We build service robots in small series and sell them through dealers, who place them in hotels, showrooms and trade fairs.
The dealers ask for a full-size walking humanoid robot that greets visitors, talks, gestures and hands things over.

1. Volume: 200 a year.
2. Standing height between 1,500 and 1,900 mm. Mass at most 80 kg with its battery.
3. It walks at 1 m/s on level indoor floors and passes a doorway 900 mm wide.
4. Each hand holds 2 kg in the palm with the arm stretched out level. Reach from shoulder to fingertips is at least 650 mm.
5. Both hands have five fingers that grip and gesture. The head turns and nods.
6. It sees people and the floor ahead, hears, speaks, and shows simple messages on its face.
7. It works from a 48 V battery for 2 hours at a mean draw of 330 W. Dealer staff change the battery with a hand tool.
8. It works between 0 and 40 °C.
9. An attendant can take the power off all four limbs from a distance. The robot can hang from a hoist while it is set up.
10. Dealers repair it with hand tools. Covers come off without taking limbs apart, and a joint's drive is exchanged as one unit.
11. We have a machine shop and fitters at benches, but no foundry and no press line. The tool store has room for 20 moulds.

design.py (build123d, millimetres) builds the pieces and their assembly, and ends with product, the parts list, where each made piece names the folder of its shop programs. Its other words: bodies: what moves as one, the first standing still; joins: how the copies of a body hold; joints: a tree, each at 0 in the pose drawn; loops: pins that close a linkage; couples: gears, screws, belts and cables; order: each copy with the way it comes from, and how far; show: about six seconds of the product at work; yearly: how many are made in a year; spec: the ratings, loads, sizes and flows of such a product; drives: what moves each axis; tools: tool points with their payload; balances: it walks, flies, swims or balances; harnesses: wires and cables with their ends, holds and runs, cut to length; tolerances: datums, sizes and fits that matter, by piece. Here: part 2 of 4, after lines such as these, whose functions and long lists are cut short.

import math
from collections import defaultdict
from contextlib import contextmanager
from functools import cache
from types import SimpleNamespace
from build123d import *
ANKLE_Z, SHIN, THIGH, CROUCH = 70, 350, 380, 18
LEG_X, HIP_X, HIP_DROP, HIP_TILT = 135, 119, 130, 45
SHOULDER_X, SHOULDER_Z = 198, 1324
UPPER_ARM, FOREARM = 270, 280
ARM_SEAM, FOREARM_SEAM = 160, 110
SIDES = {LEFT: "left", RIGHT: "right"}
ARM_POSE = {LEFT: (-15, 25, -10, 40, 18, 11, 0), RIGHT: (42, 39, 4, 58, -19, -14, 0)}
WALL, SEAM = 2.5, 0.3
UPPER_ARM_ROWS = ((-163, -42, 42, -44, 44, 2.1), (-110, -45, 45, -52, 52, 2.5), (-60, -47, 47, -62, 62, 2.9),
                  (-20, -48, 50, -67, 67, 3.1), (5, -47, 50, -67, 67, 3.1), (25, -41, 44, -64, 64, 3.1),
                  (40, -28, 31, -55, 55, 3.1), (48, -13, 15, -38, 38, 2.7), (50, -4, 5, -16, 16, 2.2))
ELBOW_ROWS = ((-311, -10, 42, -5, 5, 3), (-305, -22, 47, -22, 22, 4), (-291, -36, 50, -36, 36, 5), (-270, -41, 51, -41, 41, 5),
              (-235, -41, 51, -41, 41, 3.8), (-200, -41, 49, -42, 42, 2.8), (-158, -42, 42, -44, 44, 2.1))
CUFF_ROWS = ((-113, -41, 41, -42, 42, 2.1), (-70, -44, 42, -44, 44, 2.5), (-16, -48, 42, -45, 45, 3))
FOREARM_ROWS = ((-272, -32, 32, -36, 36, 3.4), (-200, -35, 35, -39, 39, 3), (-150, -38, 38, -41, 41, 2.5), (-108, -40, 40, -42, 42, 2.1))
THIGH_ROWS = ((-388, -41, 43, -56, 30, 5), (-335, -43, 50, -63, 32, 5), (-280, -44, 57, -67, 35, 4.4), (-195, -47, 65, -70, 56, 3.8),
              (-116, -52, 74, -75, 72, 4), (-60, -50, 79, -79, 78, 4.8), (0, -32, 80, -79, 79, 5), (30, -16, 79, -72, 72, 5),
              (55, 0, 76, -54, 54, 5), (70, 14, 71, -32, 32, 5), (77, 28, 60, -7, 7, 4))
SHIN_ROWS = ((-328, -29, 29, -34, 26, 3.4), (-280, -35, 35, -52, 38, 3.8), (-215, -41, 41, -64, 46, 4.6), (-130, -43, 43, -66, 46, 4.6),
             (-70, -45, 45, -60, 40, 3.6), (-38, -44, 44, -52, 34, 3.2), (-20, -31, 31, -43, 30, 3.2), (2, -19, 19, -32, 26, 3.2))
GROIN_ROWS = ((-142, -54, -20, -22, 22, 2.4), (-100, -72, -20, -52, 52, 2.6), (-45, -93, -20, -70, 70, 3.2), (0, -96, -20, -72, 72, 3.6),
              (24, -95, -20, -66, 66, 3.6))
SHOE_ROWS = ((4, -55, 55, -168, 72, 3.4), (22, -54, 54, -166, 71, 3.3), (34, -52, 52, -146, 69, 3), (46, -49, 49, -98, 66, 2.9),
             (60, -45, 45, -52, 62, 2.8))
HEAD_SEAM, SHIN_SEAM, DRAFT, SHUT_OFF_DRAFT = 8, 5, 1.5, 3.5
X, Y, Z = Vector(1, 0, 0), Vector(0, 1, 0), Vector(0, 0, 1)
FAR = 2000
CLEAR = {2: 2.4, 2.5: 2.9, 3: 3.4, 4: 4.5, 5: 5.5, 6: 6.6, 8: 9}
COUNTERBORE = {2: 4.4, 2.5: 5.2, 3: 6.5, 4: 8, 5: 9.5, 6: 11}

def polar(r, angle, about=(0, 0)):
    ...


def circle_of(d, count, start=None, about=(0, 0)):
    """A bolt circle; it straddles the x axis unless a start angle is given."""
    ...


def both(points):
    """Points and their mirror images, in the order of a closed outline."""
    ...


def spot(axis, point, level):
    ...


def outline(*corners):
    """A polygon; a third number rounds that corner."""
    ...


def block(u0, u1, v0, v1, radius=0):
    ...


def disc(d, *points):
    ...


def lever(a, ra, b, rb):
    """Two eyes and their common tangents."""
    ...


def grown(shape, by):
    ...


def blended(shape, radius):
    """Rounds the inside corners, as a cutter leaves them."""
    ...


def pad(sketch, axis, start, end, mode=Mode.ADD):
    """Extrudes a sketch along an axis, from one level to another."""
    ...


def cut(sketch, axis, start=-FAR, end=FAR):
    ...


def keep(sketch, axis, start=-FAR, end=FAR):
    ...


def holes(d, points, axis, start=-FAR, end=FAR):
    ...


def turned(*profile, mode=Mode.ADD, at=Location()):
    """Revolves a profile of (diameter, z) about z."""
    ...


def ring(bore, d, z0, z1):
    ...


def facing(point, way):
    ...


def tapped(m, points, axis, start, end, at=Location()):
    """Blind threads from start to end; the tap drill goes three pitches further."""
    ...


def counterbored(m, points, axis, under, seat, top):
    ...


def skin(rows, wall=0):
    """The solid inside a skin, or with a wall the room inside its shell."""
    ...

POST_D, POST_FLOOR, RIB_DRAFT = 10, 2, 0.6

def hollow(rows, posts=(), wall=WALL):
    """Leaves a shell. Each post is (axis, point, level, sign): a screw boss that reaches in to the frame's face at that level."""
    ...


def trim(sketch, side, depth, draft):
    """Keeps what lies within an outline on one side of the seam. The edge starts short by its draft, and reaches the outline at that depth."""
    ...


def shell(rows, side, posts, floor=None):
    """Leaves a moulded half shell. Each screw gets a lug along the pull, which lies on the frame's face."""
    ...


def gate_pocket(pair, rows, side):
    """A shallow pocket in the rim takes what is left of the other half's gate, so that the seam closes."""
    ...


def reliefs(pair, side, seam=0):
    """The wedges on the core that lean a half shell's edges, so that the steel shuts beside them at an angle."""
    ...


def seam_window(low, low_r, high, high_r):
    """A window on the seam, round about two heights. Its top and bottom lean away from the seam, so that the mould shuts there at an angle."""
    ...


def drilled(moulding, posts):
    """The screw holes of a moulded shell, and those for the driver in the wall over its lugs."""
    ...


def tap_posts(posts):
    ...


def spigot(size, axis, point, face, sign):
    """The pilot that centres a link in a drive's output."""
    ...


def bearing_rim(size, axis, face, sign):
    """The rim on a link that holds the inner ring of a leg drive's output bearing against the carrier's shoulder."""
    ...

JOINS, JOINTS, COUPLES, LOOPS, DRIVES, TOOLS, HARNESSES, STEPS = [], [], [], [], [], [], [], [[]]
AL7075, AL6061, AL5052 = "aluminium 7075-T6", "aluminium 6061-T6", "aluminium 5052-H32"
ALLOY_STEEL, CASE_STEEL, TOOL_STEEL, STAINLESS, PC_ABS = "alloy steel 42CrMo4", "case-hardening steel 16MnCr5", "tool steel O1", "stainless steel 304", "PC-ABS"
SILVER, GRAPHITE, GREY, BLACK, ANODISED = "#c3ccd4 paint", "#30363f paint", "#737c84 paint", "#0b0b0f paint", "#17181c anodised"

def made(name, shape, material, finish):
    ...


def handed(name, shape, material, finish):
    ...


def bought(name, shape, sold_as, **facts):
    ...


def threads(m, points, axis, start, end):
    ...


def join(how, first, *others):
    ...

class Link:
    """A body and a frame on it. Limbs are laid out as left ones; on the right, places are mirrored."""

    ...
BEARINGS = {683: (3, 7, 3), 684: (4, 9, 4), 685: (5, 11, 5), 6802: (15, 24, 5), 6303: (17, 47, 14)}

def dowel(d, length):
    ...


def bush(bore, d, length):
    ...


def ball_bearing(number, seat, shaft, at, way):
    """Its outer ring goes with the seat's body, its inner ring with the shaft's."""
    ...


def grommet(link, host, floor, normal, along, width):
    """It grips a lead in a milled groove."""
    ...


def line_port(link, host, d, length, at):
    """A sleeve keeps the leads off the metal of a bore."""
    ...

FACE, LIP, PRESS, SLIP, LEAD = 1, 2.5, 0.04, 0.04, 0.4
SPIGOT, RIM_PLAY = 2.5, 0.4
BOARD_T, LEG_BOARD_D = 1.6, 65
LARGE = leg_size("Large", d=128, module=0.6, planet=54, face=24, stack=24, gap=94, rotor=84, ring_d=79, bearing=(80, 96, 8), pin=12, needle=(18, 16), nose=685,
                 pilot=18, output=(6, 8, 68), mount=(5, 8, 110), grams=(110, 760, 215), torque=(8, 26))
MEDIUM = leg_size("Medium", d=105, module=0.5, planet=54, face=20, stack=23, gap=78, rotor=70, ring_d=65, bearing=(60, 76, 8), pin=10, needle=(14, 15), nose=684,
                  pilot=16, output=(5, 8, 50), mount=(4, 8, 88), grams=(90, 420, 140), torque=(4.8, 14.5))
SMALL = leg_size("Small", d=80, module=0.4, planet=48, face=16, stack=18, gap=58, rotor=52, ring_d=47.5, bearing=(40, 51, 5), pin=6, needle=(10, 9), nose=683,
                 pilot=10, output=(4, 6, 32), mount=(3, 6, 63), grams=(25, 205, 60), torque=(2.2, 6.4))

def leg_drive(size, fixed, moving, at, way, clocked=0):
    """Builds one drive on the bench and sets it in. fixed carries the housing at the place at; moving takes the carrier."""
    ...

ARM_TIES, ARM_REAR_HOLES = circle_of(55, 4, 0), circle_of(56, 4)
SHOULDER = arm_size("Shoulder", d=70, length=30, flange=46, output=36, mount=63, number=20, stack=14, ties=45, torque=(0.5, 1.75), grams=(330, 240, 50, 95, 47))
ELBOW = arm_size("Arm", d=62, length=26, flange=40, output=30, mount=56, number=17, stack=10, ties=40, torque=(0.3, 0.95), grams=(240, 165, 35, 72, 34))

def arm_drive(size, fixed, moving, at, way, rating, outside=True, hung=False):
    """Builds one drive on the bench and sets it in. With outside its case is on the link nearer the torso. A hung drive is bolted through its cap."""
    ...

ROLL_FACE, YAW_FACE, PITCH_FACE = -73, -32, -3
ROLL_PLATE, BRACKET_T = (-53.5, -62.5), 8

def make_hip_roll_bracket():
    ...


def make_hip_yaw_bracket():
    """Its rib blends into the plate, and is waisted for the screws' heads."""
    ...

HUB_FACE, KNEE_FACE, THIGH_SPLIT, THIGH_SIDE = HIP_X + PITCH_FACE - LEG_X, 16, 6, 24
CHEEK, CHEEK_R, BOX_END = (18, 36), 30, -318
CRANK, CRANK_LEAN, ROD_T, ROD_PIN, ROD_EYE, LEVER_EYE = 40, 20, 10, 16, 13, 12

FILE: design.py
ROD_X, ROD_PLAY, ROD_RIB, ROD_RIB_ENDS = 0.6, 0.5, (8, 30), (-126, -306)  # the ribs' width, and the thickness over both
JOURNAL_END, CRANK_PIN_D = ROD_X - ROD_T / 2 - 0.1, 6
KNEE_LEVER = polar(CRANK, 90 + CRANK_LEAN)
KNEE, KNEE_RANGE, STOP_PLAY = (0, -THIGH), (-5, 140), 0.5
THIGH_BOLTS = ((-55, -82), (-55, -190), (-55, -300), (34, -82), (22.5, -190), (11, -300))
THIGH_DOWELS = ((-55, -105), (13, -280))
THIGH_POSTS = {sign: [("X", (y, z), side * THIGH_SIDE, side) for y, z, side in points]
               for sign, points in ((-1, ((-55, -130, 1), (-55, -280, 1), (-55, -210, -1))), (1, ((25, -166, 1), (17.6, -235, 1), (20.2, -210, -1))))}
GROIN_POSTS = [("X", (y, -86), -THIGH_SIDE, -1) for y in (-30, 22)]
GROIN_RIM, GROIN_CHAMFER = -76, 1.4
THIGH_CAP_R, THIGH_CAP_DROP = (46, 30), 48
THIGH_CAP = lever((0, 0), THIGH_CAP_R[0], (0, -THIGH_CAP_DROP), THIGH_CAP_R[1])


def thigh_shaft():
    return outline((-59, -70), (39, -70), (13, BOX_END), (-59, BOX_END))


def thigh_cheek():
    return disc(2 * CHEEK_R, KNEE) + outline((-45, BOX_END + 1), (13, BOX_END + 1), (13, -340, 20), polar(CHEEK_R, 28, KNEE), polar(CHEEK_R, 205, KNEE), (-45, BOX_END - 12))


def thigh_room():
    return outline((-51, -78, 8.5), (30, -78, 8.5), (4, BOX_END - 8), (40, BOX_END - 8), (40, -430), (-70, -430), (-70, BOX_END - 2), (-51, BOX_END - 2))


def shin_head():
    return lever((0, 0), 22, KNEE_LEVER, LEVER_EYE) + outline((-21.4, 4.8), (-47, -112), (35, -110), (22, -84, 20), (22, 0))


def knee_stop():
    """A nose on the box's rear wall. The shin's head meets it at both ends of the range, short of the linkage's dead centres."""
    nose = outline((6, BOX_END + 8), (0, BOX_END - 18), (0, BOX_END - 30), (13, BOX_END - 30), (13, BOX_END + 8))
    for angle in KNEE_RANGE[0] - STOP_PLAY, KNEE_RANGE[1] + STOP_PLAY:
        nose -= Pos(*KNEE) * Rot(0, 0, angle) * shin_head()
    return nose


def thigh_half(sign):
    """The lower part of either half: a channel that ends in a cheek of the knee fork."""
    pad(thigh_shaft(), "X", THIGH_SPLIT, sign * THIGH_SIDE)
    cut(thigh_room(), "X", THIGH_SPLIT, sign * CHEEK[0])
    pad(blended(thigh_shaft() + thigh_cheek(), 5), "X", sign * CHEEK[0], sign * THIGH_SIDE)
    pad(thigh_cheek(), "X", sign * CHEEK[0], sign * CHEEK[1])
    pad(knee_stop(), "X", sign * THIGH_SPLIT, sign * CHEEK[0])
    holes(BEARINGS[6303][1], [KNEE], "X", sign * CHEEK[0], sign * (CHEEK[0] + BEARINGS[6303][2]))
    holes(30, [KNEE], "X")
    holes(3, [post[1] for posts in (*THIGH_POSTS.values(), GROIN_POSTS) for post in posts if post[3] == sign], "X")


def make_inner_thigh_frame():
    floor = -ROD_T / 2 - 1
    with BuildPart() as part:
        pad(disc(130) + outline((-59, 0), (-59, -71), (39, -71), (57, -31)), "X", floor - 5, THIGH_SPLIT)
        thigh_half(-1)
        cut(disc(108) + outline((-51, 0), (-51, -90), (28, -90), (30, -70), (30, 0)), "X", floor, THIGH_SPLIT)
        pad(disc(86), "X", HUB_FACE, floor)
        spigot(LARGE, "X", (0, 0), HUB_FACE, -1)
        bearing_rim(LARGE, "X", HUB_FACE, -1)
        counterbored(6, LARGE.output_holes, "X", HUB_FACE, HUB_FACE + 6.5, floor)
        tapped(4, THIGH_BOLTS, "X", THIGH_SPLIT, THIGH_SPLIT - 9)
        holes(4.02, THIGH_DOWELS[1:], "X")
        holes(4.2, THIGH_DOWELS[:1], "X")
    return part.part


def make_outer_thigh_frame():
    with BuildPart() as part:
        pad(disc(130) + outline((-59, 0), (-59, -71), (39, -71), (57, -31)), "X", THIGH_SPLIT, KNEE_FACE + FACE)
        thigh_half(1)
        holes(LARGE.register, [(0, 0)], "X")
        counterbored(5, LARGE.mount_holes, "X", KNEE_FACE + FACE, KNEE_FACE + FACE - 2.8, THIGH_SPLIT)
        holes(CLEAR[4], THIGH_BOLTS, "X")
        holes(3.98, THIGH_DOWELS, "X")
    return part.part


def make_knee_crank():
    """Its origin is the middle of the drive's output face. The rod's journal stands at +y, in one piece with the web."""
    with BuildPart() as part:
        pad(lever((0, 0), LARGE.shoulder / 2, (0, CRANK), 8.3), "Z", THIGH_SPLIT - KNEE_FACE, -0.6)
        pad(disc(LARGE.shoulder), "Z", -0.6, 0)
        bearing_rim(LARGE, "Z", 0, 1)
        holes(19, [(0, CRANK)], "Z", -0.6, LIP)
        pad(disc(ROD_PIN - SLIP, (0, CRANK)), "Z", JOURNAL_END - KNEE_FACE, THIGH_SPLIT - KNEE_FACE)
        spigot(LARGE, "Z", (0, 0), 0, 1)
        counterbored(6, LARGE.output_holes, "Z", 0, -3.8, -FAR)
        holes(CRANK_PIN_D, [(0, CRANK)], "Z")
    return part.part


def make_crank_pin():
    """Its head keeps the rod on the crank's journal."""
    d, head, length = CRANK_PIN_D + 0.03, ROD_PIN + 4, KNEE_FACE - 1 - JOURNAL_END
    with BuildPart() as part:
        turned((0, -1), (head, -1), (head, 0), (d, 0), (d, length - 0.8), (d - 0.8, length), (0, length))
    return part.part


def make_knee_rod():
    """A rib on each face stiffens it inside the thigh's box. Its shank lies forward of the lower eye, to pass the knee pin at full bend."""
    (upper, lower), (wide, high) = ROD_RIB_ENDS, ROD_RIB
    with BuildPart() as part:
        shank = outline((-10, 0), (-10, -THIGH), (12, -THIGH + 5), (4.5, -THIGH + 20, 20), (4.5, lower, 200), (22, upper, 200), (ROD_EYE, 0))
        pad(blended(shank + disc(2 * ROD_EYE, (0, 0), KNEE), 10), "X", -ROD_T / 2, ROD_T / 2)
        pad(lever((0, upper), wide / 2, (0, lower), wide / 2), "X", -high / 2, high / 2)
        holes(ROD_PIN + 2, [(0, 0), KNEE], "X")
    return part.part


def make_knee_pin():
    d, end = BEARINGS[6303][0], CHEEK[0] + BEARINGS[6303][2]
    with BuildPart() as part:
        turned((0, 0.2 - end), (d - 1, 0.2 - end), (d, 1 - end), (d, end), (22, end), (22, end + 3), (20, end + 4), (0, end + 4))
        tapped(5, [(0, 0)], "Z", 0.2 - end, 11 - end)
    return part.part


def make_knee_washer():
    with BuildPart() as part:
        ring(CLEAR[5], 22, 0, 3)
    return part.part


def thigh_form(sign):
    """What the cavity of a thigh cover's mould leaves; the rear one is cut away for the bent knee."""
    with BuildPart() as part:
        add(skin(THIGH_ROWS))
        if sign > 0:
            cut(outline((-20, -352), (8, -335, 15), (28, -268, 15), (70, -252), (70, -400), (-20, -400)), "X")
    return part.part


def thigh_windows(sign):
    """For the cap, and in the front cover for the knee's cheeks."""
    upper, lower = (r + (SEAM if sign > 0 else 0.1) for r in THIGH_CAP_R)
    cap = pad(seam_window(-THIGH_CAP_DROP, lower, 0, upper), "X", 50, FAR, Mode.PRIVATE)
    return [cap] if sign > 0 else [cap, pad(outline((-48, -390), (-36, -362, 20), (0, -340), (0, -390)), "X", -FAR, FAR, Mode.PRIVATE)]


def thigh_moulding(sign):
    with BuildPart() as part:
        add(thigh_form(sign))
        keep(outline((44, 90), (40, 35, 60), (31, 0, 90), (-4, -62, 200), (-62, -140), (-62, -384), (99, -384), (99, 90)), "Y", sign * SEAM / 2, sign * FAR)
        shell(THIGH_ROWS, sign, THIGH_POSTS[sign])
        gate_pocket("thigh", THIGH_ROWS, sign)
        add(reliefs("thigh", sign) + thigh_windows(sign), mode=Mode.SUBTRACT)
        if sign < 0:
            cut(block(-19, 19, -420, -347, 9), "Y")
    return part.part


def make_thigh_cover(sign):
    return drilled(thigh_moulding(sign), THIGH_POSTS[sign])


def make_thigh_cap():
    """Its rim stands on the knee drive, and each cover closes over one of its two lugs."""
    rim = KNEE_FACE + LARGE.rear
    with BuildPart() as room:
        pad(grown(THIGH_CAP, -2), "X", 60, 83.5)
        fillet(room.faces().sort_by(Axis.X)[-1].edges(), 6)
    with BuildPart() as part:
        pad(THIGH_CAP, "X", rim, 85.5)
        fillet(part.faces().sort_by(Axis.X)[-1].edges(), 8)
        pad(block(-49, 49, -7, 7), "X", rim, 74.8)
        add(room.part, mode=Mode.SUBTRACT)
    return part.part


def make_groin_cover():
    """Where the wall runs out at a slant, a chamfer leaves a land."""
    with BuildPart() as room:
        add(skin(GROIN_ROWS, 2))
        pad(outline((-54, -150), (-54, -122), (GROIN_RIM, -74, 40), (GROIN_RIM, 40), (0, 40), (0, -150)), "Y", -FAR, FAR)
        holes(POST_D, [post[1] for post in GROIN_POSTS], "X", -FAR, -THIGH_SIDE)
    with BuildPart() as part:
        add(skin(GROIN_ROWS))
        keep(block(-70, 70, -190, 20, 50), "X")
        add(room.part, mode=Mode.SUBTRACT)
        counterbored(3, [post[1] for post in GROIN_POSTS], "X", 0, -THIGH_SIDE - POST_FLOOR, -FAR)
        inside, outside = (face.outer_wire().edges() for face in part.faces().sort_by(SortBy.AREA)[-2:])
        chamfer([*outside.filter_by(lambda e: e.center().X > GROIN_RIM - 1), *inside.filter_by(lambda e: e.center().X < GROIN_RIM - 1 and abs(e.center().Y) > 20)], GROIN_CHAMFER)
    return part.part


# ---------------------------------------------------------------- shin, ankle and foot
SHIN_HEAD, SHIN_SIDE, SHIN_FORK, SHIN_FLOOR = 17, 25, (13, 22), 18
ANKLE = (0, -SHIN)
ANKLE_DRIVES = {-1: (-6, -130), 1: (-6, -215)}  # by the side that the output faces
ANKLE_CRANK, ANKLE_ROD_X, ANKLE_PIN, CROSS_Y = 40, 41, 10, 20
STUD, STUD_THREAD, ROD_END = 9, 6.2, 18
HEEL_BOSS_D, HEEL_BOSS_X = 18, 22  # the root of the bar that carries the lower ball studs
SHIN_POSTS = {sign: [("X", (y, z), side * x, side) for y, z, x in points for side in (-1, 1)]
              for sign, points in ((-1, ((-26, -48, SHIN_HEAD), (-27, -285, SHIN_FORK[1]))), (1, ((14, -285, SHIN_FORK[1]),)))}
CALF_POST = ("Y", (0, -172), 40, 1)
SOLE_T, FOOT_T = 6, 8
FOOT_BOLTS = both([(22, -20), (22, 20)])
SHOE_SCREWS = ((0, -130), *both([(34, 42)]))
SHOE_TOP, SHOE_LIP = 56, 1.5


def make_shin_frame():
    (y, upper), (_, lower) = ANKLE_DRIVES.values()
    with BuildPart() as part:
        pad(shin_head(), "X", -SHIN_HEAD, SHIN_HEAD)
        pad(lever((y, lower), 46, ANKLE, 13), "X", -SHIN_FORK[1], SHIN_FORK[1])
        pad(lever((y, upper), 46, (y, lower), 46), "X", -SHIN_SIDE, SHIN_SIDE)
        pad(disc(22), "X", 0.03 - CHEEK[0], CHEEK[0] - 0.03)
        cut(block(ROD_X - ROD_T / 2 - ROD_PLAY, ROD_X + ROD_T / 2 + ROD_PLAY, -20, 70, 4.5), "Y")
        cut(block(-SHIN_FORK[0], SHIN_FORK[0], -SHIN - 30, -SHIN + 38, 5), "Y")
        for sign, centre in ANKLE_DRIVES.items():
            holes(SMALL.d + 1, [centre], "X", sign * SHIN_FLOOR, -sign * FAR)
            holes(SMALL.register, [centre], "X")
            counterbored(3, ankle_mount(sign), "X", sign * SHIN_FLOOR, sign * (SHIN_FLOOR + 3.5), sign * FAR)
        holes(26, [(-4, -64)], "X")
        holes(BEARINGS[6303][0] + 0.02, [(0, 0)], "X")
        holes(ROD_PIN, [KNEE_LEVER], "X")
        holes(ANKLE_PIN + 2, [ANKLE], "X")
        tap_posts([*SHIN_POSTS[-1], *SHIN_POSTS[1], CALF_POST])
    return part.part


def ankle_mount(sign):
    return circle_of(SMALL.mount[2], 6, 30 * (sign < 0), ANKLE_DRIVES[sign])


SHIN_GUARD_SIDE = outline((SHIN_SEAM, -322), (SHIN_SEAM, -36), (-14, -33), (-26, -19), (-26, -2), (-90, -2), (-90, -324))


def shin_guard_moulding():
    with BuildPart() as part:
        add(skin(SHIN_ROWS))
        keep(SHIN_GUARD_SIDE, "X")
        shell(SHIN_ROWS, -1, SHIN_POSTS[-1])
        add(reliefs("shin", -1, SHIN_SEAM), mode=Mode.SUBTRACT)
        for sign in SIDES:
            holes(2 * CHEEK_R + 4, [(0, 0)], "X", sign * 16.5, sign * FAR)
    return part.part


def make_shin_guard():
    return drilled(shin_guard_moulding(), SHIN_POSTS[-1])


def make_calf_cover():
    """A strip between the two ankle rods, with a cuff at its foot."""
    with BuildPart() as part:
        add(skin(SHIN_ROWS))
        keep(block(-50, 50, -310, -118), "Y", SHIN_SEAM + SEAM, FAR)
        hollow(SHIN_ROWS, [*SHIN_POSTS[1], CALF_POST])
        cut(outline((0, -278), (21, -278, 4), (34, -268, 10), (34, -100), (0, -100)), "X")
        for side in SIDES:
            cut(block(side * 24, side * 60, -276, -100, 5), "Y")
    return part.part


def make_ankle_crank():
    """Its origin is the middle of the drive's output face; the ball stud stands at +y."""
    back = SHIN_FLOOR + FACE - (ANKLE_ROD_X - STUD)
    with BuildPart() as part:
        pad(disc(SMALL.shoulder), "Z", back, 0)
        pad(lever((0, 0), SMALL.shoulder / 2, (0, ANKLE_CRANK), 7), "Z", back, back + 6.4)
        spigot(SMALL, "Z", (0, 0), 0, 1)
        bearing_rim(SMALL, "Z", 0, 1)
        counterbored(4, SMALL.output_holes, "Z", 0, -5, back)
        holes(6, [(0, ANKLE_CRANK)], "Z")
    return part.part


def make_ball_stud(ball, m, stand, thread):
    """The ball is at the origin, and the thread points to -z."""
    with BuildPart() as part:
        Sphere(ball / 2)
        turned((0, 0), (m, 0), (m, m / 3 - stand), (1.6 * m, m / 3 - stand), (1.6 * m, -stand), (m, -stand), (m, -stand - thread), (0, -stand - thread))
    return part.part


def ball_eye(ball):
    """The eye of a rod end, round the origin and across x."""
    pad(disc(1.45 * ball), "X", -0.18 * ball, 0.18 * ball)
    Sphere(ball / 2 + 0.04, rotation=(0, 90, 0), mode=Mode.SUBTRACT)


def make_ankle_rod_end():
    with BuildPart() as part:
        turned((0, -8), (5, -8), (5, -10), (11, -15), (11, -ROD_END - 12), (8, -ROD_END - 12), (8, 2 - ROD_END), (0, 2 - ROD_END))
        ball_eye(14)
    return part.part


def ankle_rod_span(sign):
    return math.dist(ANKLE_DRIVES[sign], ANKLE)


def make_ankle_rod(sign):
    """The rod ends are set with the sole level; they and their studs get thread lock."""
    with BuildPart() as part:
        ring(0, 8, ROD_END - ankle_rod_span(sign), -ROD_END)
    return part.part


def make_ankle_cross():
    with BuildPart() as part:
        pad(block(-CROSS_Y, CROSS_Y, -10, 10, 3), "X", 0.15 - SHIN_FORK[0], SHIN_FORK[0] - 0.15)
        holes(ANKLE_PIN, [(0, 0)], "X")
        holes(ANKLE_PIN, [(0, 0)], "Y")
    return part.part


def make_ankle_yoke():
    base, lug, bar, heel = SOLE_T + FOOT_T - ANKLE_Z, CROSS_Y + 0.05, ANKLE_ROD_X - STUD, ANKLE_CRANK + HEEL_BOSS_D / 2
    with BuildPart() as part:
        pad(outline((-lug - 9, base), (-lug - 9, 9, 2), (-lug, 9), (-lug, -24, 5), (lug, -24, 5), (lug, 9), (heel, 9, 5),
                    (heel, -9, 5), (lug + 9, -26, 10), (lug + 9, base)), "X", -9, 9)
        pad(disc(14, (ANKLE_CRANK, 0)), "X", -bar, bar)
        pad(disc(HEEL_BOSS_D, (ANKLE_CRANK, 0)), "X", -HEEL_BOSS_X, HEEL_BOSS_X)
        pad(block(-lug - 9, lug + 9, base, base + 8), "X", -bar, bar)
        holes(ANKLE_PIN + 2, [(0, 0)], "Y")
        holes(CLEAR[6], FOOT_BOLTS, "Z", base, base + 8)
        for sign in (-1, 1):
            tapped(6, [(ANKLE_CRANK, 0)], "X", sign * bar, sign * (bar - 8))
    return part.part


def footprint(margin):
    return outline(*both([(52 - margin, -165 + margin, 48 - margin), (52 - margin, 69 - margin, 46 - margin)]))


def make_foot_plate():
    with BuildPart() as part:
        pad(footprint(8), "Z", SOLE_T, SOLE_T + FOOT_T)
        holes(6, FOOT_BOLTS, "Z")
        counterbored(3, SHOE_SCREWS, "Z", FAR, SOLE_T + FOOT_T - 3, 0)
    return part.part


def make_sole():
    with BuildPart() as part:
        pad(footprint(-2), "Z", 0, SOLE_T)
        holes(7, SHOE_SCREWS, "Z")
    return part.part


def make_shoe():
    """A lip under the opening keeps the instep from running out thin."""
    top = SOLE_T + FOOT_T
    with BuildPart() as room:
        add(skin(SHOE_ROWS, 2))
        opening = section(section_by=Plane.XY.offset(SHOE_TOP), mode=Mode.PRIVATE)
        cut(block(-200, 200, SHOE_TOP - SHOE_LIP, FAR), "X")
        pad(Pos(0, 0, -SHOE_TOP) * opening, "Z", SHOE_TOP - SHOE_LIP, FAR)
        holes(9, SHOE_SCREWS[:1], "Z", top, FAR)
        for x, y in SHOE_SCREWS[1:]:
            cut(lever((x, y), 4.5, (2 * x, y), 4.5), "Z", top, top + 11)
    with BuildPart() as part:
        add(skin(SHOE_ROWS))
        keep(block(-200, 200, SOLE_T + SEAM, SHOE_TOP), "X")
        add(room.part, mode=Mode.SUBTRACT)
        holes(2.3, SHOE_SCREWS, "Z", top, top + 9)
    return part.part


made("Hip roll bracket", make_hip_roll_bracket, AL7075, ANODISED)
made("Hip yaw bracket", make_hip_yaw_bracket, AL7075, ANODISED)
handed("inner thigh frame", make_inner_thigh_frame, AL7075, ANODISED)
handed("outer thigh frame", make_outer_thigh_frame, AL7075, ANODISED)
made("Knee crank", make_knee_crank, ALLOY_STEEL, "blackened steel")
made("Crank pin", make_crank_pin, ALLOY_STEEL, "steel")
made("Knee rod", make_knee_rod, AL7075, "aluminium")
made("Knee pin", make_knee_pin, ALLOY_STEEL, "blackened steel")
made("Knee pin cap", make_knee_washer, STAINLESS, "stainless steel")
handed("front thigh cover", lambda: make_thigh_cover(-1), PC_ABS, SILVER)
handed("rear thigh cover", lambda: make_thigh_cover(1), PC_ABS, SILVER)
made("Thigh cap", make_thigh_cap, "PA12", GREY)
handed("groin cover", make_groin_cover, "PA12", "#454b54 paint")
handed("shin frame", make_shin_frame, AL7075, ANODISED)
made("Shin guard", make_shin_guard, PC_ABS, SILVER)
made("Calf cover", make_calf_cover, "PA12", SILVER)
made("Ankle crank", make_ankle_crank, ALLOY_STEEL, "blackened steel")
made("Long ankle rod", lambda: make_ankle_rod(-1), STAINLESS, "stainless steel")
made("Short ankle rod", lambda: make_ankle_rod(1), STAINLESS, "stainless steel")
made("Ankle cross", make_ankle_cross, ALLOY_STEEL, "blackened steel")
made("Ankle yoke", make_ankle_yoke, AL7075, ANODISED)
made("Foot plate", make_foot_plate, AL6061, ANODISED)
made("Sole", make_sole, "rubber", "black rubber")
made("Shoe", make_shoe, "PA12", GREY)


def driven(link, drive, rated, peak, speed, **more):
    DRIVES.append({"joint": link.joint, "by": drive.motor, "rated": rated, "peak": peak, "speed": speed, **more})


def seat(origin, body, sockets):
    """A drive's place: the middle of its output face, the way its body lies, and the way its sockets look."""
    return Plane(origin, Vector(sockets).cross(body), body).location


def ball_loop(first, second, point):
    LOOPS.append({"between": [first.body, second.body], "at": second.point(point), "axis": second.way(X), "type": "ball"})


def build_ankle(name, shin):
    """The two drives with their cranks, the cross, the foot and the rods."""
    cross = shin.hinge(f"{name} ankle pitch", (0, *ANKLE), -X, CROUCH, (-30, 52))
    foot = cross.hinge(f"{name} ankle roll", (0, 0, 0), Y, 0, (-28, 28))
    ground = foot * Pos(0, 0, -ANKLE_Z)
    sold_as, steel = "ball joint rod end M8 with stud M6, 35 degrees", {"material": "steel", "finish": "steel"}
    stud = bought("Ankle ball stud", lambda: make_ball_stud(14, 6, STUD, STUD_THREAD), sold_as, **steel,
                  threads=[{"male": True, "d": 6, "pitch": 1, "from": [0, 0, -STUD], "to": [0, 0, -STUD - STUD_THREAD]}])
    eye = bought("Ankle rod end", make_ankle_rod_end, sold_as, **steel, threads=threads(8, [(0, 0)], "Z", -ROD_END - 12, 2 - ROD_END))
    frame, drives, cranks = f"{name.capitalize()} shin frame-1", {}, {}
    for sign, centre in ANKLE_DRIVES.items():
        face = spot("X", centre, sign * (SHIN_FLOOR + FACE))
        cranks[sign] = crank = shin.hinge(f"{name} {'outer' if sign > 0 else 'inner'} ankle crank", face, -X, CROUCH)
        sockets = Z if sign < 0 else Vector(0, *polar(1, 120))
        drives[sign] = leg_drive(SMALL, shin, crank, seat(face, X * -sign, sockets), X * -sign, 30 * (sign < 0))
        shin.screws(3, 14, ankle_mount(sign), "X", sign * (SHIN_FLOOR + 3.5), sign)
        hub = crank * seat((0, 0, 0), X * -sign, Y)
        hub.put("Ankle crank", way=-Z)
        hub.screws(4, 12, SMALL.output_holes, "Z", -5, -1)
        join("press", frame, shin.put(bush(ANKLE_PIN, ANKLE_PIN + 2, 8), facing((sign * SHIN_FORK[0], *ANKLE), X * sign), X * sign))
    with shin.aside(f"{name} foot", -Z):
        plate = ground.put("Foot plate")
        ground.put("Shoe")
        ground.screws(2.9, 9.5, SHOE_SCREWS, "Z", SOLE_T + FOOT_T - 3, -1, "TAPPING")
        yoke = foot.put("Ankle yoke")
        ground.screws(6, 16, FOOT_BOLTS, "Z", SOLE_T + FOOT_T + 8)
        block_ = cross.put("Ankle cross")
        for sign in (-1, 1):
            join("press", yoke, foot.put(bush(ANKLE_PIN, ANKLE_PIN + 2, 8), facing((0, sign * (CROSS_Y + 0.05), 0), Y * sign), Y * sign))
            join("press", block_, cross.put(dowel(ANKLE_PIN, 24), facing((0, sign * 5.3, 0), Y * sign), Y * sign))
        join("glue", plate, ground.put("Sole", way=-Z))
    join("press", block_, cross.put(dowel(ANKLE_PIN, 45), facing((-22.5, 0, 0), X), X))
    for sign, crank in cranks.items():
        top = Vector(sign * (ANKLE_ROD_X - SHIN_FLOOR - FACE), ANKLE_CRANK, 0)
        low = Vector(sign * ANKLE_ROD_X, ANKLE_CRANK, 0)
        lean = CROUCH + math.degrees(math.asin(-ANKLE_DRIVES[sign][0] / ankle_rod_span(sign)))
        rod = crank.hinge(crank.joint.replace("crank", "rod"), top, X, kind="ball") * Rot(lean, 0, 0)
        with shin.aside(rod.joint, X * sign):
            rod.put("Long ankle rod" if sign < 0 else "Short ankle rod")
            rod.step([rod.copy(eye), crank.copy(stud, facing(top, X * sign))], Z)
            rod.step([rod.copy(eye, Pos(0, 0, -ankle_rod_span(sign)) * Rot(180, 0, 0)), foot.copy(stud, facing(low, X * sign))], -Z)
        ball_loop(rod, foot, low)
    driven(cross, drives[-1], 40, 120, 400, **{"with": foot.joint})
    driven(foot, drives[1], 20, 60, 400, **{"with": cross.joint})
    return drives


def build_leg(side, hip):
    name, torso, roll = SIDES[side], Link("torso", side=side), hip.link
    yaw = roll.hinge(f"{name} hip yaw", (0, 0, YAW_FACE), Z, 0, (-75, 75)) * Pos(0, 0, -HIP_DROP - YAW_FACE)
    thigh = (yaw * Rot(HIP_TILT, 0, 0)).hinge(f"{name} hip pitch", (PITCH_FACE, 0, 0), -X, CROUCH, (-50, 110)) * Pos(-HUB_FACE, 0, 0)
    shin = thigh.hinge(f"{name} knee", (0, *KNEE), X, 2 * CROUCH, KNEE_RANGE)
    crank = thigh.hinge(f"{name} knee crank", (KNEE_FACE, 0, 0), X, 2 * CROUCH + CRANK_LEAN)
    rod = crank.hinge(f"{name} knee rod", (-KNEE_FACE, 0, CRANK), X, -2 * CROUCH - CRANK_LEAN)
    LOOPS.append({"between": [rod.body, shin.body], "at": shin.point(0, *KNEE_LEVER), "axis": shin.way(X)})

    roll.put("Hip roll bracket", way=Y)
    roll.screws(5, 20, MEDIUM.output_holes, "Y", ROLL_FACE + 10)
    yaw_drive = leg_drive(MEDIUM, roll, yaw, seat((0, 0, YAW_FACE), Z, -X), [Z * 3, X * 200])
    roll.screws(4, 22, MEDIUM.mount_holes, "Z", YAW_FACE + FACE - BRACKET_T, -1)
    yaw.put("Hip yaw bracket", way=-Z, turn=True)
    yaw.screws(5, 22, MEDIUM.output_holes, "Z", HIP_DROP + YAW_FACE - 13, -1)
    pitch_drive = leg_drive(LARGE, yaw, thigh, seat((PITCH_FACE, 0, 0), -X, -Y), [X * -5, Z * -200])
    yaw.screws(5, 18, LARGE.mount_holes, "X", PITCH_FACE - FACE + 2.8)
    inner = thigh.put("inner thigh frame", way=X)
    thigh.screws(6, 16, LARGE.output_holes, "X", HUB_FACE + 6.5)
    races = ball_bearing(6303, thigh, shin, facing((-CHEEK[0], *KNEE), -X), X)
    join("press", inner, races[0])
    with thigh.aside(f"{name} outer thigh", X):
        outer = thigh.put("outer thigh frame")
        join("press", outer, ball_bearing(6303, thigh, shin, facing((CHEEK[0], *KNEE), X), -X)[0])
        join("press", outer, *(thigh.put(dowel(4, 16), facing(spot("X", p, 0), X), -X) for p in THIGH_DOWELS))
        knee_drive = leg_drive(LARGE, thigh, crank, seat((KNEE_FACE, 0, 0), X, -Z), X)
        thigh.screws(5, 18, LARGE.mount_holes, "X", KNEE_FACE + FACE - 2.8, -1)
        hub = crank * seat((0, 0, 0), X, Z)
        web = hub.put("Knee crank", way=-Z)
        hub.screws(6, 12, LARGE.output_holes, "Z", -3.8, -1)
        with thigh.aside(rod.joint, -X):
            shank = rod.put("Knee rod", Pos(ROD_X, 0, 0))
            join("press", shank, *(rod.put(bush(ROD_PIN, ROD_PIN + 2, ROD_T), facing((ROD_X - ROD_T / 2, 0, z), X), X) for z in (0, -THIGH)))
        join("press", web, crank.put("Crank pin", facing((JOURNAL_END - KNEE_FACE, 0, CRANK), X), -X))
        with thigh.aside(f"{name} shin", -Z):
            frame = shin.put("shin frame")
            ankle_drives = build_ankle(name, shin)
        join("press", frame, shin.put(dowel(ROD_PIN, 32), facing(spot("X", KNEE_LEVER, -16), X), -X))
    shin.put("Knee pin", facing((0, 0, 0), X), X)
    shin.put("Knee pin cap", facing((-CHEEK[0] - BEARINGS[6303][2], 0, 0), -X), -X, 60)
    shin.screws(5, 12, [(0, 0)], "X", -CHEEK[0] - BEARINGS[6303][2] - 3, -1, "ISO7380")
    driven(roll, hip.drive, 50, 150, 400)
    driven(yaw, yaw_drive, 50, 100, 400)
    driven(thigh, pitch_drive, 83, 270, 500)
    driven(shin, knee_drive, 83, 270, 500)
    return SimpleNamespace(**locals())


def cover_leg(leg):
    leg.thigh.put("Thigh cap", way=X, travel=30, turn=True)
    leg.thigh.cover("front thigh cover", -Y, THIGH_POSTS[-1])
    leg.thigh.cover("rear thigh cover", Y, THIGH_POSTS[1])
    leg.thigh.cover("groin cover", [X * -22, Y * -200], GROIN_POSTS)
    leg.shin.cover("Shin guard", -Y, SHIN_POSTS[-1])
    leg.shin.cover("Calf cover", Y, [*SHIN_POSTS[1], CALF_POST])


# ---------------------------------------------------------------- shoulder and upper arm
# The right arm is the left one turned half round, so both share every piece down to the wrist. Origins lie on the joints' axes.
SIDE_PLATE = (112, 120)
PITCH_OUTPUT, ROLL_OUTPUT, ELBOW_OUTPUT, TWIST_OUTPUT = SIDE_PLATE[0] + FACE - SHOULDER_X, -37, 28, -128
RING_T, FLANGE_T, FLANGE_HALF, YOKE_WEB = 6, 8, 32, (-47, -38.5)
UPPER_FLANGE, ELBOW_FLANGE = ELBOW.rear - ARM_SEAM, ELBOW.rear + TWIST_OUTPUT
SLEEVE_POSTS = {sign: [("X", (6 * sign, UPPER_FLANGE + FLANGE_T / 2), side * FLANGE_HALF, side) for side in (-1, 1)] for sign in (-1, 1)}
ELBOW_POSTS = {sign: [("X", (6 * sign, -ARM_SEAM - 8), -28, -1), ("X", (11 * sign, -ARM_SEAM - 22), 31, 1)] for sign in (-1, 1)}
CUFF_POSTS = [("Y", (0, ELBOW_FLANGE + FLANGE_T / 2), side * FLANGE_HALF, side) for side in (-1, 1)]
ELBOW_CAP_POST = ("X", (0, ELBOW_FLANGE + FLANGE_T / 2), -FLANGE_HALF, -1)
SHOULDER_CAP_POST = ("Z", (-42.7, -32), 24, 1)
SHOULDER_SLOT, ELBOW_CAP_D = 53, 80
YOKE_GROOVE, ELBOW_GROOVE = (7.6, 8), (5.2, 5)  # width and depth of the leads' ways


def turned_holes(points):
    return [(v, u) for u, v in points]


def make_shoulder_yoke():
    (inner, outer), cheek = YOKE_WEB, ROLL_OUTPUT - RING_T
    with BuildPart() as part:
        pad(disc(48), "X", PITCH_OUTPUT, outer)
        pad(block(cheek - 7, 0, -24, 24), "X", inner, outer)
        pad(disc(48) + block(inner, 0, -24, 24), "Y", cheek - 7, cheek)
        pad(disc(48), "Y", cheek, ROLL_OUTPUT)
        spigot(SHOULDER, "X", (0, 0), PITCH_OUTPUT, -1)
        spigot(SHOULDER, "Y", (0, 0), ROLL_OUTPUT, 1)
        counterbored(4, turned_holes(SHOULDER.output_holes), "X", PITCH_OUTPUT, PITCH_OUTPUT + 33, outer)
        counterbored(4, SHOULDER.output_holes, "Y", ROLL_OUTPUT, ROLL_OUTPUT - 5, -FAR)
        holes(12, [(0, 0)], "X", -FAR, outer)
        cut(block(0, 30, -YOKE_GROOVE[0] / 2, YOKE_GROOVE[0] / 2), "X", outer - YOKE_GROOVE[1], outer)
        tap_posts([SHOULDER_CAP_POST])
    return part.part


def make_shoulder_cap():
    """The dark hood on the yoke, which slides under the sleeve as the arm lifts."""
    (_, (x, y), top, _) = SHOULDER_CAP_POST
    with BuildPart() as part:
        turned((76, -43), (80, -43), (88, -26, 30), (88, 26, 30), (80, 43), (76, 43), (84, 26, 28), (84, -26, 28), at=Rot(90, 0, 0))
        keep(outline((-60, top), (0, top), polar(80, 31), (0, 80), (-60, 80)), "Y")
        pad(block(x - 4, -31, y - 5, y + 5), "Z", top, top + POST_FLOOR)
        holes(CLEAR[3], [(x, y)], "Z")
    return part.part


def hanger(size, axis, face, sign, flange, half_width):
    """A ring that takes one drive by its face, and a flange from which the next drive hangs."""
    pad(blended(disc(size.d + 3) + block(-half_width, half_width, flange, 0), 9), axis, face, face + sign * RING_T)
    plan = outline(*both([(half_width, -abs(face) - RING_T), (half_width, -25.5, 4), (FLANGE_HALF, -12, 8), (FLANGE_HALF, FLANGE_HALF, 21)]))
    pad(Rot(0, 0, 90 * (axis == "X")) * plan, "Z", flange, flange + FLANGE_T)
    holes(size.register, [(0, 0)], axis)
    counterbored(3, size.mount_holes, axis, face, face + sign * 2.8, face + sign * RING_T)
    holes(44, [(0, 0)], "Z", flange, flange + FLANGE_T)
    holes(CLEAR[3], ARM_REAR_HOLES, "Z", flange, flange + FLANGE_T)


def make_upper_arm_frame():
    face = ROLL_OUTPUT + FACE
    with BuildPart() as part:
        hanger(SHOULDER, "Y", face, -1, UPPER_FLANGE, 20)
        pad(block(-20, 20, UPPER_FLANGE, -38), "Y", face, face + 7)
        tap_posts([*SLEEVE_POSTS[-1], *SLEEVE_POSTS[1]])
    return part.part

def upper_arm_moulding(sign):
    with BuildPart() as part:
        add(skin(UPPER_ARM_ROWS))
        keep(block(sign * 99, sign * SEAM / 2, 0.5 - ARM_SEAM, 99), "X")
        shell(UPPER_ARM_ROWS, sign, SLEEVE_POSTS[sign])
        gate_pocket("upper arm", UPPER_ARM_ROWS, sign)
        add(reliefs("upper arm", sign), mode=Mode.SUBTRACT)
        cut(outline((-70, -62), (-30, -62, 10), (-20, -10), polar(20, 30), polar(80, 30), (0, 90), (-70, 90)), "Y", sign * SHOULDER_SLOT, 0)
    return part.part


def make_upper_arm_sleeve(sign):
    return drilled(upper_arm_moulding(sign), SLEEVE_POSTS[sign])


def make_shoulder_trim(sign):
    """The dark arc on the rim of a sleeve's cheek."""
    with BuildPart() as part:
        add(skin(UPPER_ARM_ROWS, -1.5))
        keep(outline((0, 0), polar(80, 8), (60, 60), (-60, 60), polar(80, 165)) - disc(48), "Y", sign * SHOULDER_SLOT, sign * FAR)
        add(skin(UPPER_ARM_ROWS, -0.1), mode=Mode.SUBTRACT)
    return part.part


# ---------------------------------------------------------------- elbow
def make_elbow_bracket():
    """Its origin is the middle of the arm yaw drive's output face."""
    drop, plate = ARM_SEAM - UPPER_ARM, ELBOW_OUTPUT + RING_T
    with BuildPart() as part:
        pad(disc(42), "Z", -13, 0)
        pad(blended(disc(42) + outline((-28, -18, 6), (31, -18), (31, 18), (-28, 18, 6)), 9), "Z", -13, -2)
        pad(block(-18, 18, -54, -2), "X", 21, 31)
        pad(block(-18, 18, -54, -43), "X", 21, plate)
        pad(block(-18, 18, drop, -43) + disc(42, (0, drop)), "X", plate, plate + 7)
        pad(disc(42, (0, drop)), "X", ELBOW_OUTPUT, plate)
        spigot(ELBOW, "Z", (0, 0), 0, 1)
        spigot(ELBOW, "X", (0, drop), ELBOW_OUTPUT, -1)
        holes(CLEAR[4], turned_holes(ELBOW.output_holes), "Z", -13, 0)
        counterbored(4, [(y, z + drop) for y, z in ELBOW.output_holes], "X", ELBOW_OUTPUT, ELBOW_OUTPUT + 5, FAR)
        holes(12, [(0, 0)], "Z")
        holes(12, [(0, drop), (0, -32)], "X")
        cut(lever((0, drop), ELBOW_GROOVE[0] / 2, (0, -40), ELBOW_GROOVE[0] / 2), "X", plate + 7 - ELBOW_GROOVE[1], FAR)
        tap_posts([(axis, (y, z + ARM_SEAM), *face) for axis, (y, z), *face in (*ELBOW_POSTS[-1], *ELBOW_POSTS[1])])
    return part.part


def elbow_form(sign):
    """What the cavity of an elbow sleeve's mould leaves: the skin less the notch for the bent forearm."""
    with BuildPart() as part:
        add(skin(ELBOW_ROWS))
        notch = outline((-3 * sign, -217), (60 * sign, -183), (60 * sign, -251), (34 * sign, -244), (-3 * sign, -228))
        add(Rot(0, 0, -SHUT_OFF_DRAFT * sign) * pad(notch, "X", -60, 38, Mode.PRIVATE), mode=Mode.SUBTRACT)
    return part.part


def elbow_moulding(sign):
    with BuildPart() as part:
        add(elbow_form(sign))
        trim(block(-70, 70, -330, -ARM_SEAM - 0.5), sign, 44, Z * 0.6)
        trim(outline((-60, 0), (-60, -215), (0, -212, 30), (ELBOW_OUTPUT + 6, -232, 10), (ELBOW_OUTPUT + 6, -330), (70, -330), (70, 0)), sign, 44, (X + Z) * -0.6)
        shell(ELBOW_ROWS, sign, ELBOW_POSTS[sign])
        gate_pocket("elbow", ELBOW_ROWS, sign)
        add(reliefs("elbow", sign), mode=Mode.SUBTRACT)
    return part.part


def make_elbow_sleeve(sign):
    return drilled(elbow_moulding(sign), ELBOW_POSTS[sign])


def make_elbow_frame():
    with BuildPart() as part:
        hanger(ELBOW, "X", ELBOW_OUTPUT - FACE, 1, ELBOW_FLANGE, 20)
        tap_posts([*CUFF_POSTS, ELBOW_CAP_POST])
    return part.part


def make_elbow_cap():
    d, rim, (_, screw_at, face, _) = ELBOW_CAP_D, ELBOW_OUTPUT + RING_T - 1, ELBOW_CAP_POST
    with BuildPart() as part:
        turned((0, -58), (d, -58, 24), (d, rim), (d - 4, rim), (d - 4, -56, 22), (0, -56), at=Rot(0, 90, 0))
        cut(block(face, 60, -21.5, 21.5), "Z", -FAR, 0)
        pad(block(-6, 6, screw_at[1] - 5, 1.5 - d / 2), "X", face - POST_FLOOR, face)
        holes(CLEAR[3], [screw_at], "X")
    return part.part


def make_forearm_cuff():
    with BuildPart() as part:
        add(skin(CUFF_ROWS))
        keep(outline((-60, 0.5 - FOREARM_SEAM), (60, 0.5 - FOREARM_SEAM), (60, -64), (36, -56, 8), (31, -46, 6), (-20, -33, 40), (-60, -48)), "Y")
        hollow(CUFF_ROWS, CUFF_POSTS)
        holes(ELBOW_CAP_D + 1.5, [(0, 0)], "X")
    return part.part


# ---------------------------------------------------------------- forearm and wrist
WRIST_TOP, WRIST_BALL, WRIST_STUD = Vector(0, 21, TWIST_OUTPUT - 30), Vector(18, 21, 0), 10
SPINE, SPINE_EDGES, GIMBAL, WRIST_PIN, WRIST_PLATE = 3.5, (-16, 20), (14, 9, 4.5), 4, (-22, -16)
WRIST_CASE, WRIST_RAM = 78, 66
WRIST_BOARD, WRIST_BOARD_Z = (32, 56), -197
WRIST_BOARD_SCREWS, WRIST_BOARD_RELIEFS = ((0, 8), (0, -14)), ((-28, -20), (-8, 2), (14, 28))
FOREARM_POSTS = {sign: [("X", (0, z), SPINE_EDGES[sign > 0], sign) for z in (TWIST_OUTPUT - 17, -243)] for sign in (-1, 1)}
PANEL = block(-21, 21, -290, -126, 9)
HAND_SCREWS, WRIST_PORT = ((1.5, -14), (1.5, 0), (1.5, 14)), (10, 15)
FOREARM_PORT_D, WRIST_PORT_D = 13, 8


def make_forearm_frame():
    (inner, outer), top = SPINE_EDGES, TWIST_OUTPUT - 9
    with BuildPart() as part:
        pad(disc(42) & block(-30, outer, -30, 30), "Z", top, TWIST_OUTPUT)
        spigot(ELBOW, "Z", (0, 0), TWIST_OUTPUT, 1)
        neck = both([(3.7, -258, 6), (3.7, 6.5 - FOREARM, 5), (5, 1.7 - FOREARM)])
        pad(outline((outer, top + 1), (outer, -250, 3), *neck, (inner, -250, 3), (inner, top, 4.2), (inner - 4.5, top), (inner - 4.5, top + 1))
            + disc(11, (0, -FOREARM)), "Y", -SPINE, SPINE)
        pad(disc(9, (WRIST_TOP.X, WRIST_TOP.Z)), "Y", WRIST_STUD - WRIST_TOP.Y, WRIST_TOP.Y - WRIST_STUD)
        cut(block(-7, 7, top - 14, top, 3.2), "Y")
        for low, high in WRIST_BOARD_RELIEFS:
            cut(lever((inner - 2.5, WRIST_BOARD_Z + low), 4.2, (inner - 2.5, WRIST_BOARD_Z + high), 4.2), "Y")
        holes(CLEAR[4], turned_holes(ELBOW.output_holes), "Z", top, TWIST_OUTPUT)
        holes(FOREARM_PORT_D, [(0, 0)], "Z", top - 5, FAR)
        holes(WRIST_PIN + 0.04, [(0, -FOREARM)], "Y")
        holes(3, [(WRIST_TOP.X, WRIST_TOP.Z)], "Y")
        tap_posts([*FOREARM_POSTS[-1], *FOREARM_POSTS[1]])
        tapped(2, [(0, WRIST_BOARD_Z + z) for _, z in WRIST_BOARD_SCREWS], "X", inner, inner + 5.5)
    return part.part


def forearm_form(sign, wall=0):
    """The skin less the screw wells, or with a wall the room less their bosses."""
    with BuildPart() as part:
        add(skin(FOREARM_ROWS, wall))
        d, floor = (POST_D, 0) if wall else (COUNTERBORE[3], POST_FLOOR)
        for axis, point, level, _ in FOREARM_POSTS[sign]:
            turned((0, floor), (d, floor), (d + 2, 40), (0, 40), mode=Mode.SUBTRACT, at=facing(spot(axis, point, level), X * sign))
    return part.part


def forearm_moulding(sign):
    with BuildPart() as part:
        add(forearm_form(sign))
        keep(outline((sign * SEAM / 2, -264), (sign * 99, -266), (sign * 99, -FOREARM_SEAM + 0.5), (sign * SEAM / 2, -FOREARM_SEAM - 1)), "Y")
        add(forearm_form(sign, WALL), mode=Mode.SUBTRACT)
        gate_pocket("forearm", FOREARM_ROWS, sign)
        for side in SIDES:
            cut(grown(PANEL, -4), "Y", side * POST_D, side * FAR)
    return part.part


def make_forearm_sleeve(sign):
    return drilled(forearm_moulding(sign), FOREARM_POSTS[sign])


def make_forearm_panel():
    with BuildPart() as part:
        add(skin(FOREARM_ROWS, -2.5))
        keep(PANEL & block(-30, 30, -268, 0, 12), "Y", 0, FAR)
        add(skin(FOREARM_ROWS, -0.1), mode=Mode.SUBTRACT)
    return part.part


def make_wrist_board():
    with BuildPart() as part:
        pad(block(-WRIST_BOARD[0] / 2, WRIST_BOARD[0] / 2, -WRIST_BOARD[1] / 2, WRIST_BOARD[1] / 2), "Z", 0, BOARD_T)
        holes(2.2, WRIST_BOARD_SCREWS, "Z")
    return part.part


def make_wrist_cross():
    x, y, z = GIMBAL
    with BuildPart() as part:
        pad(block(-x, x, -y, y, 3) - block(-10, 10, -SPINE - 0.05, SPINE + 0.05), "Z", -z, z)
        for side in SIDES:
            cut(lever((8.4 * side, -SPINE - 0.05), 1.6, (8.4 * side, SPINE + 0.05), 1.6), "Z")
        holes(WRIST_PIN, [(0, 0)], "Y")
        holes(WRIST_PIN, [(0, 0)], "X")
    return part.part


def make_wrist_yoke():
    lug, (low, high), wide = GIMBAL[0] + 0.05, WRIST_PLATE, WRIST_BALL.Y - WRIST_STUD
    with BuildPart() as part:
        pad(block(-lug - 4, lug + 8, -22, 22, 9), "Z", low, high)
        pad(block(-lug - 4, -lug, -6, 6), "Z", high, 5)
        pad(block(lug, lug + 8, -wide, wide), "Z", high, 5)
        holes(WRIST_PIN + 0.04, [(0, 0)], "X")
        holes(WRIST_PORT_D, [(WRIST_PORT[0], side * WRIST_PORT[1]) for side in SIDES], "Z")
        counterbored(3, HAND_SCREWS, "Z", low, low + 2.8, high)
        for sign in (-1, 1):
            tapped(3, [(WRIST_BALL.X, 0)], "Y", sign * wide, sign * (wide - 5.5))
    return part.part


def make_wrist_actuator_case():
    with BuildPart() as part:
        turned((0, -4.5), (2.8, -4.5), (2.8, -7), (8, -11), (18, -11), (20, -12), (20, 1 - WRIST_CASE), (18, -WRIST_CASE), (6.06, -WRIST_CASE),
               (6.06, -32), (0, -32))
        ball_eye(8)
    return part.part


def make_wrist_actuator_ram():
    with BuildPart() as part:
        turned((0, 4.5), (2.8, 4.5), (2.8, 7), (6, 11), (6, WRIST_RAM), (0, WRIST_RAM))
        ball_eye(8)
    return part.part


made("Shoulder yoke", make_shoulder_yoke, AL7075, ANODISED)
made("Shoulder cap", make_shoulder_cap, "PA12", GRAPHITE)
made("Upper arm frame", make_upper_arm_frame, AL7075, ANODISED)
made("Upper arm sleeve A", lambda: make_upper_arm_sleeve(-1), PC_ABS, SILVER)
made("Upper arm sleeve B", lambda: make_upper_arm_sleeve(1), PC_ABS, SILVER)
made("Shoulder trim A", lambda: make_shoulder_trim(-1), "PA12", GRAPHITE)
made("Shoulder trim B", lambda: make_shoulder_trim(1), "PA12", GRAPHITE)
made("Elbow bracket", make_elbow_bracket, AL7075, ANODISED)
made("Elbow sleeve A", lambda: make_elbow_sleeve(-1), PC_ABS, SILVER)
made("Elbow sleeve B", lambda: make_elbow_sleeve(1), PC_ABS, SILVER)
made("Elbow frame", make_elbow_frame, AL7075, ANODISED)
made("Elbow cap", make_elbow_cap, "PA12", "#1c1f27 paint")
made("Forearm cuff", make_forearm_cuff, "PA12", SILVER)
made("Forearm frame", make_forearm_frame, AL7075, "aluminium")
made("Inner forearm sleeve", lambda: make_forearm_sleeve(-1), PC_ABS, SILVER)
made("Outer forearm sleeve", lambda: make_forearm_sleeve(1), PC_ABS, SILVER)
made("Forearm panel", make_forearm_panel, "PA12", GRAPHITE)
made("Wrist board", make_wrist_board, "FR4", "black")
made("Wrist cross", make_wrist_cross, ALLOY_STEEL, "blackened steel")
made("Wrist yoke", make_wrist_yoke, AL7075, "aluminium")


def slide(link, name, at, axis):
    JOINTS.append({"name": name, "type": "slide", "on": link.body, "moves": f"{name} link", "at": link.point(at), "axis": link.way(axis)})
    return Link(f"{name} link", link.frame, link.side, name)


def build_wrist(name, side, forearm):
    """A cross, and two screw actuators that swing on balls: together they give pitch, against each other yaw."""
    cross = forearm.hinge(f"{name} wrist pitch", (0, 0, -FOREARM), Y, ARM_POSE[side][5], (-45, 45))
    wrist = cross.hinge(f"{name} wrist yaw", (0, 0, 0), X * -side, ARM_POSE[side][6], (-30, 30))
    sold_as = "linear servo actuator 12 V, ball screw, 200 N, stroke 45, with encoder and ball ends"
    stud = bought("Wrist ball stud", lambda: make_ball_stud(8, 3, WRIST_STUD, 4.5), sold_as, material="steel", finish="steel",
                  threads=[{"male": True, "d": 3, "pitch": 0.5, "from": [0, 0, -WRIST_STUD], "to": [0, 0, -WRIST_STUD - 4.5]}])
    bought("Wrist actuator case", make_wrist_actuator_case, sold_as, material="aluminium", finish=ANODISED, grams=85)
    bought("Wrist actuator ram", make_wrist_actuator_ram, sold_as, material="steel", finish="steel", grams=16)
    gimbal = cross.put("Wrist cross", way=-Z)
    join("press", gimbal, cross.put(dowel(WRIST_PIN, 18), facing((0, -9, 0), Y), Y))
    with wrist.aside(f"{name} hand", -Z):
        hand = build_hand(name, side, wrist)
    join("press", gimbal, *(cross.put(dowel(WRIST_PIN, 8), facing((10.05 * sign, 0, 0), X * sign), X * sign, 30) for sign in (-1, 1)))
    actuators = []
    for sign, moved, other in ((-1, cross, wrist), (1, wrist, cross)):
        top, low = (Vector(p.X, sign * p.Y, p.Z) for p in (WRIST_TOP, WRIST_BALL))
        span = top - (forearm.frame.inverse() * wrist.frame * Pos(low)).position
        label = f"{name} wrist actuator {'AB'[sign > 0]}"
        case = forearm.hinge(label, top, Y, kind="ball") * Plane((0, 0, 0), Y - span * (span.Y / span.length ** 2), span).location
        ram = slide(case, f"{label} ram", (0, 0, -WRIST_CASE), -Z)
        unit = [case.copy("Wrist actuator case"), ram.copy("Wrist actuator ram", Pos(0, 0, -span.length))]
        forearm.step([*unit, forearm.copy(stud, facing(top, Y * sign)), wrist.copy(stud, facing(low, Y * sign))], Y * sign, 60)
        ball_loop(ram, wrist, low)
        DRIVES.append({"joint": moved.joint, "by": unit, "rated": 4, "peak": 6, "speed": 120, "with": other.joint})
        actuators.append(SimpleNamespace(link=case, copy=unit[0]))
    return hand, actuators


def build_arm(side, shoulder):
    name, pose, yoke = SIDES[side], ARM_POSE[side], shoulder.link
    upper = yoke.hinge(f"{name} shoulder roll", (0, ROLL_OUTPUT, 0), -Y, pose[1], (-30, 95)) * Pos(0, -ROLL_OUTPUT, 0)
    lower = upper.hinge(f"{name} arm yaw", (0, 0, -ARM_SEAM), Z * side, pose[2], (-170, 170))
    elbow = lower.hinge(f"{name} elbow", (ELBOW_OUTPUT, 0, ARM_SEAM - UPPER_ARM), X * -side, pose[3], (0, 118)) * Pos(-ELBOW_OUTPUT, 0, 0)
    forearm = elbow.hinge(f"{name} forearm roll", (0, 0, TWIST_OUTPUT), Z * side, pose[4], (-170, 170)) * Pos(0, 0, -TWIST_OUTPUT)

    yoke.put("Shoulder yoke", way=X)
    yoke_grommet = grommet(yoke, "yoke", (YOKE_WEB[1] - YOKE_GROOVE[1], 14, 0), X, Y, YOKE_GROOVE[0])
    yoke.screws(4, 40, turned_holes(SHOULDER.output_holes), "X", PITCH_OUTPUT + 33)
    with upper.aside(f"{name} upper arm", Y):
        upper.put("Upper arm frame")
        yaw_drive = arm_drive(ELBOW, upper, lower, seat((0, 0, -ARM_SEAM), Z, X), -Z, (16, 30), hung=True)
        upper.screws(3, 22, ARM_REAR_HOLES, "Z", UPPER_FLANGE + FLANGE_T)
        roll_drive = arm_drive(SHOULDER, upper, yoke, seat((0, ROLL_OUTPUT, 0), Y, -Z), Y, (34, 60), outside=False)
        upper.screws(3, 10, SHOULDER.mount_holes, "Y", ROLL_OUTPUT + FACE - 2.8, -1)
    yoke.screws(4, 12, SHOULDER.output_holes, "Y", ROLL_OUTPUT - 5, -1)
    lower.put("Elbow bracket", way=-Z)
    elbow_grommet = grommet(lower, "bracket", (ELBOW_OUTPUT + RING_T + 7 - ELBOW_GROOVE[1], 0, -70), X, -Z, ELBOW_GROOVE[0])
    lower.screws(4, 20, turned_holes(ELBOW.output_holes), "Z", -13, -1)
    with elbow.aside(f"{name} elbow", [X * -10, Z * -200]):
        elbow.put("Elbow frame")
        twist_drive = arm_drive(ELBOW, elbow, forearm, seat((0, 0, TWIST_OUTPUT), Z, -X), -Z, (16, 20), hung=True)
        elbow.screws(3, 22, ARM_REAR_HOLES, "Z", ELBOW_FLANGE + FLANGE_T)
        elbow_drive = arm_drive(ELBOW, elbow, lower, seat((ELBOW_OUTPUT, 0, 0), -X, -Z), -X, (16, 30), outside=False)
        elbow.screws(3, 10, ELBOW.mount_holes, "X", ELBOW_OUTPUT - FACE + 2.8)
    lower.screws(4, 12, [(y, z + ARM_SEAM - UPPER_ARM) for y, z in ELBOW.output_holes], "X", ELBOW_OUTPUT + 5)
    for sign, letter in ((-1, "A"), (1, "B")):
        (lower * Pos(0, 0, ARM_SEAM)).cover(f"Elbow sleeve {letter}", Y * sign, ELBOW_POSTS[sign])
    elbow.cover("Elbow cap", -X, [ELBOW_CAP_POST])
    elbow.cover("Forearm cuff", -Z, CUFF_POSTS)
    with forearm.aside(f"{name} forearm frame", -Z):
        line_port(forearm, forearm.put("Forearm frame"), FOREARM_PORT_D, 12, Pos(0, 0, TWIST_OUTPUT + SPIGOT - 12))
    forearm.screws(4, 16, turned_holes(ELBOW.output_holes), "Z", TWIST_OUTPUT - 9, -1)
    deck = forearm * Plane((SPINE_EDGES[0], 0, WRIST_BOARD_Z), -Y, -X).location
    board = deck.put("Wrist board", travel=40)
    deck.screws(2, 6, WRIST_BOARD_SCREWS, "Z", BOARD_T)
    hand, actuators = build_wrist(name, side, forearm)
    return SimpleNamespace(**locals())


def cover_arm(arm):
    arm.hand.link.cover("hand back", X, PALM_POSTS[1])
    arm.yoke.cover("Shoulder cap", Z, [SHOULDER_CAP_POST])
    for sign, letter in ((-1, "A"), (1, "B")):
        sleeve = arm.upper.cover(f"Upper arm sleeve {letter}", Y * sign, SLEEVE_POSTS[sign])
        join("glue", sleeve, arm.upper.put(f"Shoulder trim {letter}", way=Y * sign, travel=60))
    arm.forearm.cover("Inner forearm sleeve", [X * -60], FOREARM_POSTS[-1])
    sleeve = arm.forearm.cover("Outer forearm sleeve", X, FOREARM_POSTS[1])
    join("glue", sleeve, *((arm.forearm * Rot(0, 0, turn)).put("Forearm panel", way=Y, travel=60) for turn in (0, 180)))


# ---------------------------------------------------------------- hand
# The left hand hangs from the wrist's centre, palm toward -x, thumb toward -y. A finger points along -z and closes toward -x.
PALM_PLATE, KNUCKLE_Z, FINGER_PITCH, FINGER_HALF = (-1, 4), -126, 21, 8
FINGERS = {name: (k - 1.5) * FINGER_PITCH for k, name in enumerate(("index", "middle", "ring", "little"))}
PHALANX, METACARPAL, FINGER_PIN, LINK_PIN, PLAY = 42, 62, 2.5, 2, 0.1
ANCHOR, TAIL, DRIVE_PIN = (4.5, -4), (-4.5, -4), polar(8, 222)
TONGUE, LINK_Y, FINGER_SLOT = 2, (2.2, 3.7), 3.95
RAM_X, FINGER_SERVO = -7, (-108, -68)
FINGER_SERVO_SCREWS, SERVO_SEAT = ((0, -82), (0, -102)), PALM_PLATE[0] + 3
SERVO_PINS = [(y, -72) for y in (-2.54, 0, 2.54)]
SWING_AXIS, THUMB_REACH, THUMB_SPREAD = Vector(-7.5, -22, -45), 33, 46
SWING_SCREWS, SWING_PINS = ((-22, -31), (-6, -31)), [(y - 12, -41) for y in (-2.54, 0, 2.54)]
PALM_BOARD, PALM_BOARD_AT, PALM_BOARD_SCREWS = (74, 39), Vector(6, 0, -56.5), both([(22, -3)])
PALM_POSTS = {1: [("X", (y, -92), PALM_PLATE[1], 1) for y in (-21, 21)], -1: [("X", point, PALM_PLATE[0], -1) for point in ((20, -33), (8, -58))]}


def make_palm_frame():
    low, high = PALM_PLATE
    with BuildPart() as part:
        pad(outline(*both([(22, WRIST_PLATE[0]), (36, -50, 10), (44.4, -112), (44.4, -118)])), "X", low, high)
        for y in range(-2, 3):
            ends = [max(-44.4, min(44.4, y * FINGER_PITCH + side * 2.4)) for side in (-1, 1)]
            pad(block(-4, 7.5, KNUCKLE_Z + (-7 if y else FINGER_PIN / 2), -112), "Y", *ends)
        pad(disc(6, *((y, PALM_BOARD_AT.Z + z) for y, z in PALM_BOARD_SCREWS)), "X", high, PALM_BOARD_AT.X)
        holes(2, [(y, PALM_BOARD_AT.Z + z) for y, z in PALM_BOARD_SCREWS], "X")
        counterbored(2, [*((y, z) for y in FINGERS.values() for _, z in FINGER_SERVO_SCREWS), *SWING_SCREWS], "X", low, SERVO_SEAT, high)
        for pins in (SWING_PINS, *([(y + dy, z) for dy, z in SERVO_PINS] for y in FINGERS.values())):
            cut(lever(pins[0], 1.7, pins[-1], 1.7), "X")
        holes(3, [post[1] for posts in PALM_POSTS.values() for post in posts], "X")
        holes(FINGER_PIN - 0.02, [(0, KNUCKLE_Z)], "Y")
        holes(LINK_PIN + 0.05, [(ANCHOR[0], KNUCKLE_Z + ANCHOR[1])], "Y")
        tapped(3, HAND_SCREWS, "Z", WRIST_PLATE[0], WRIST_PLATE[0] - 8)
    return part.part
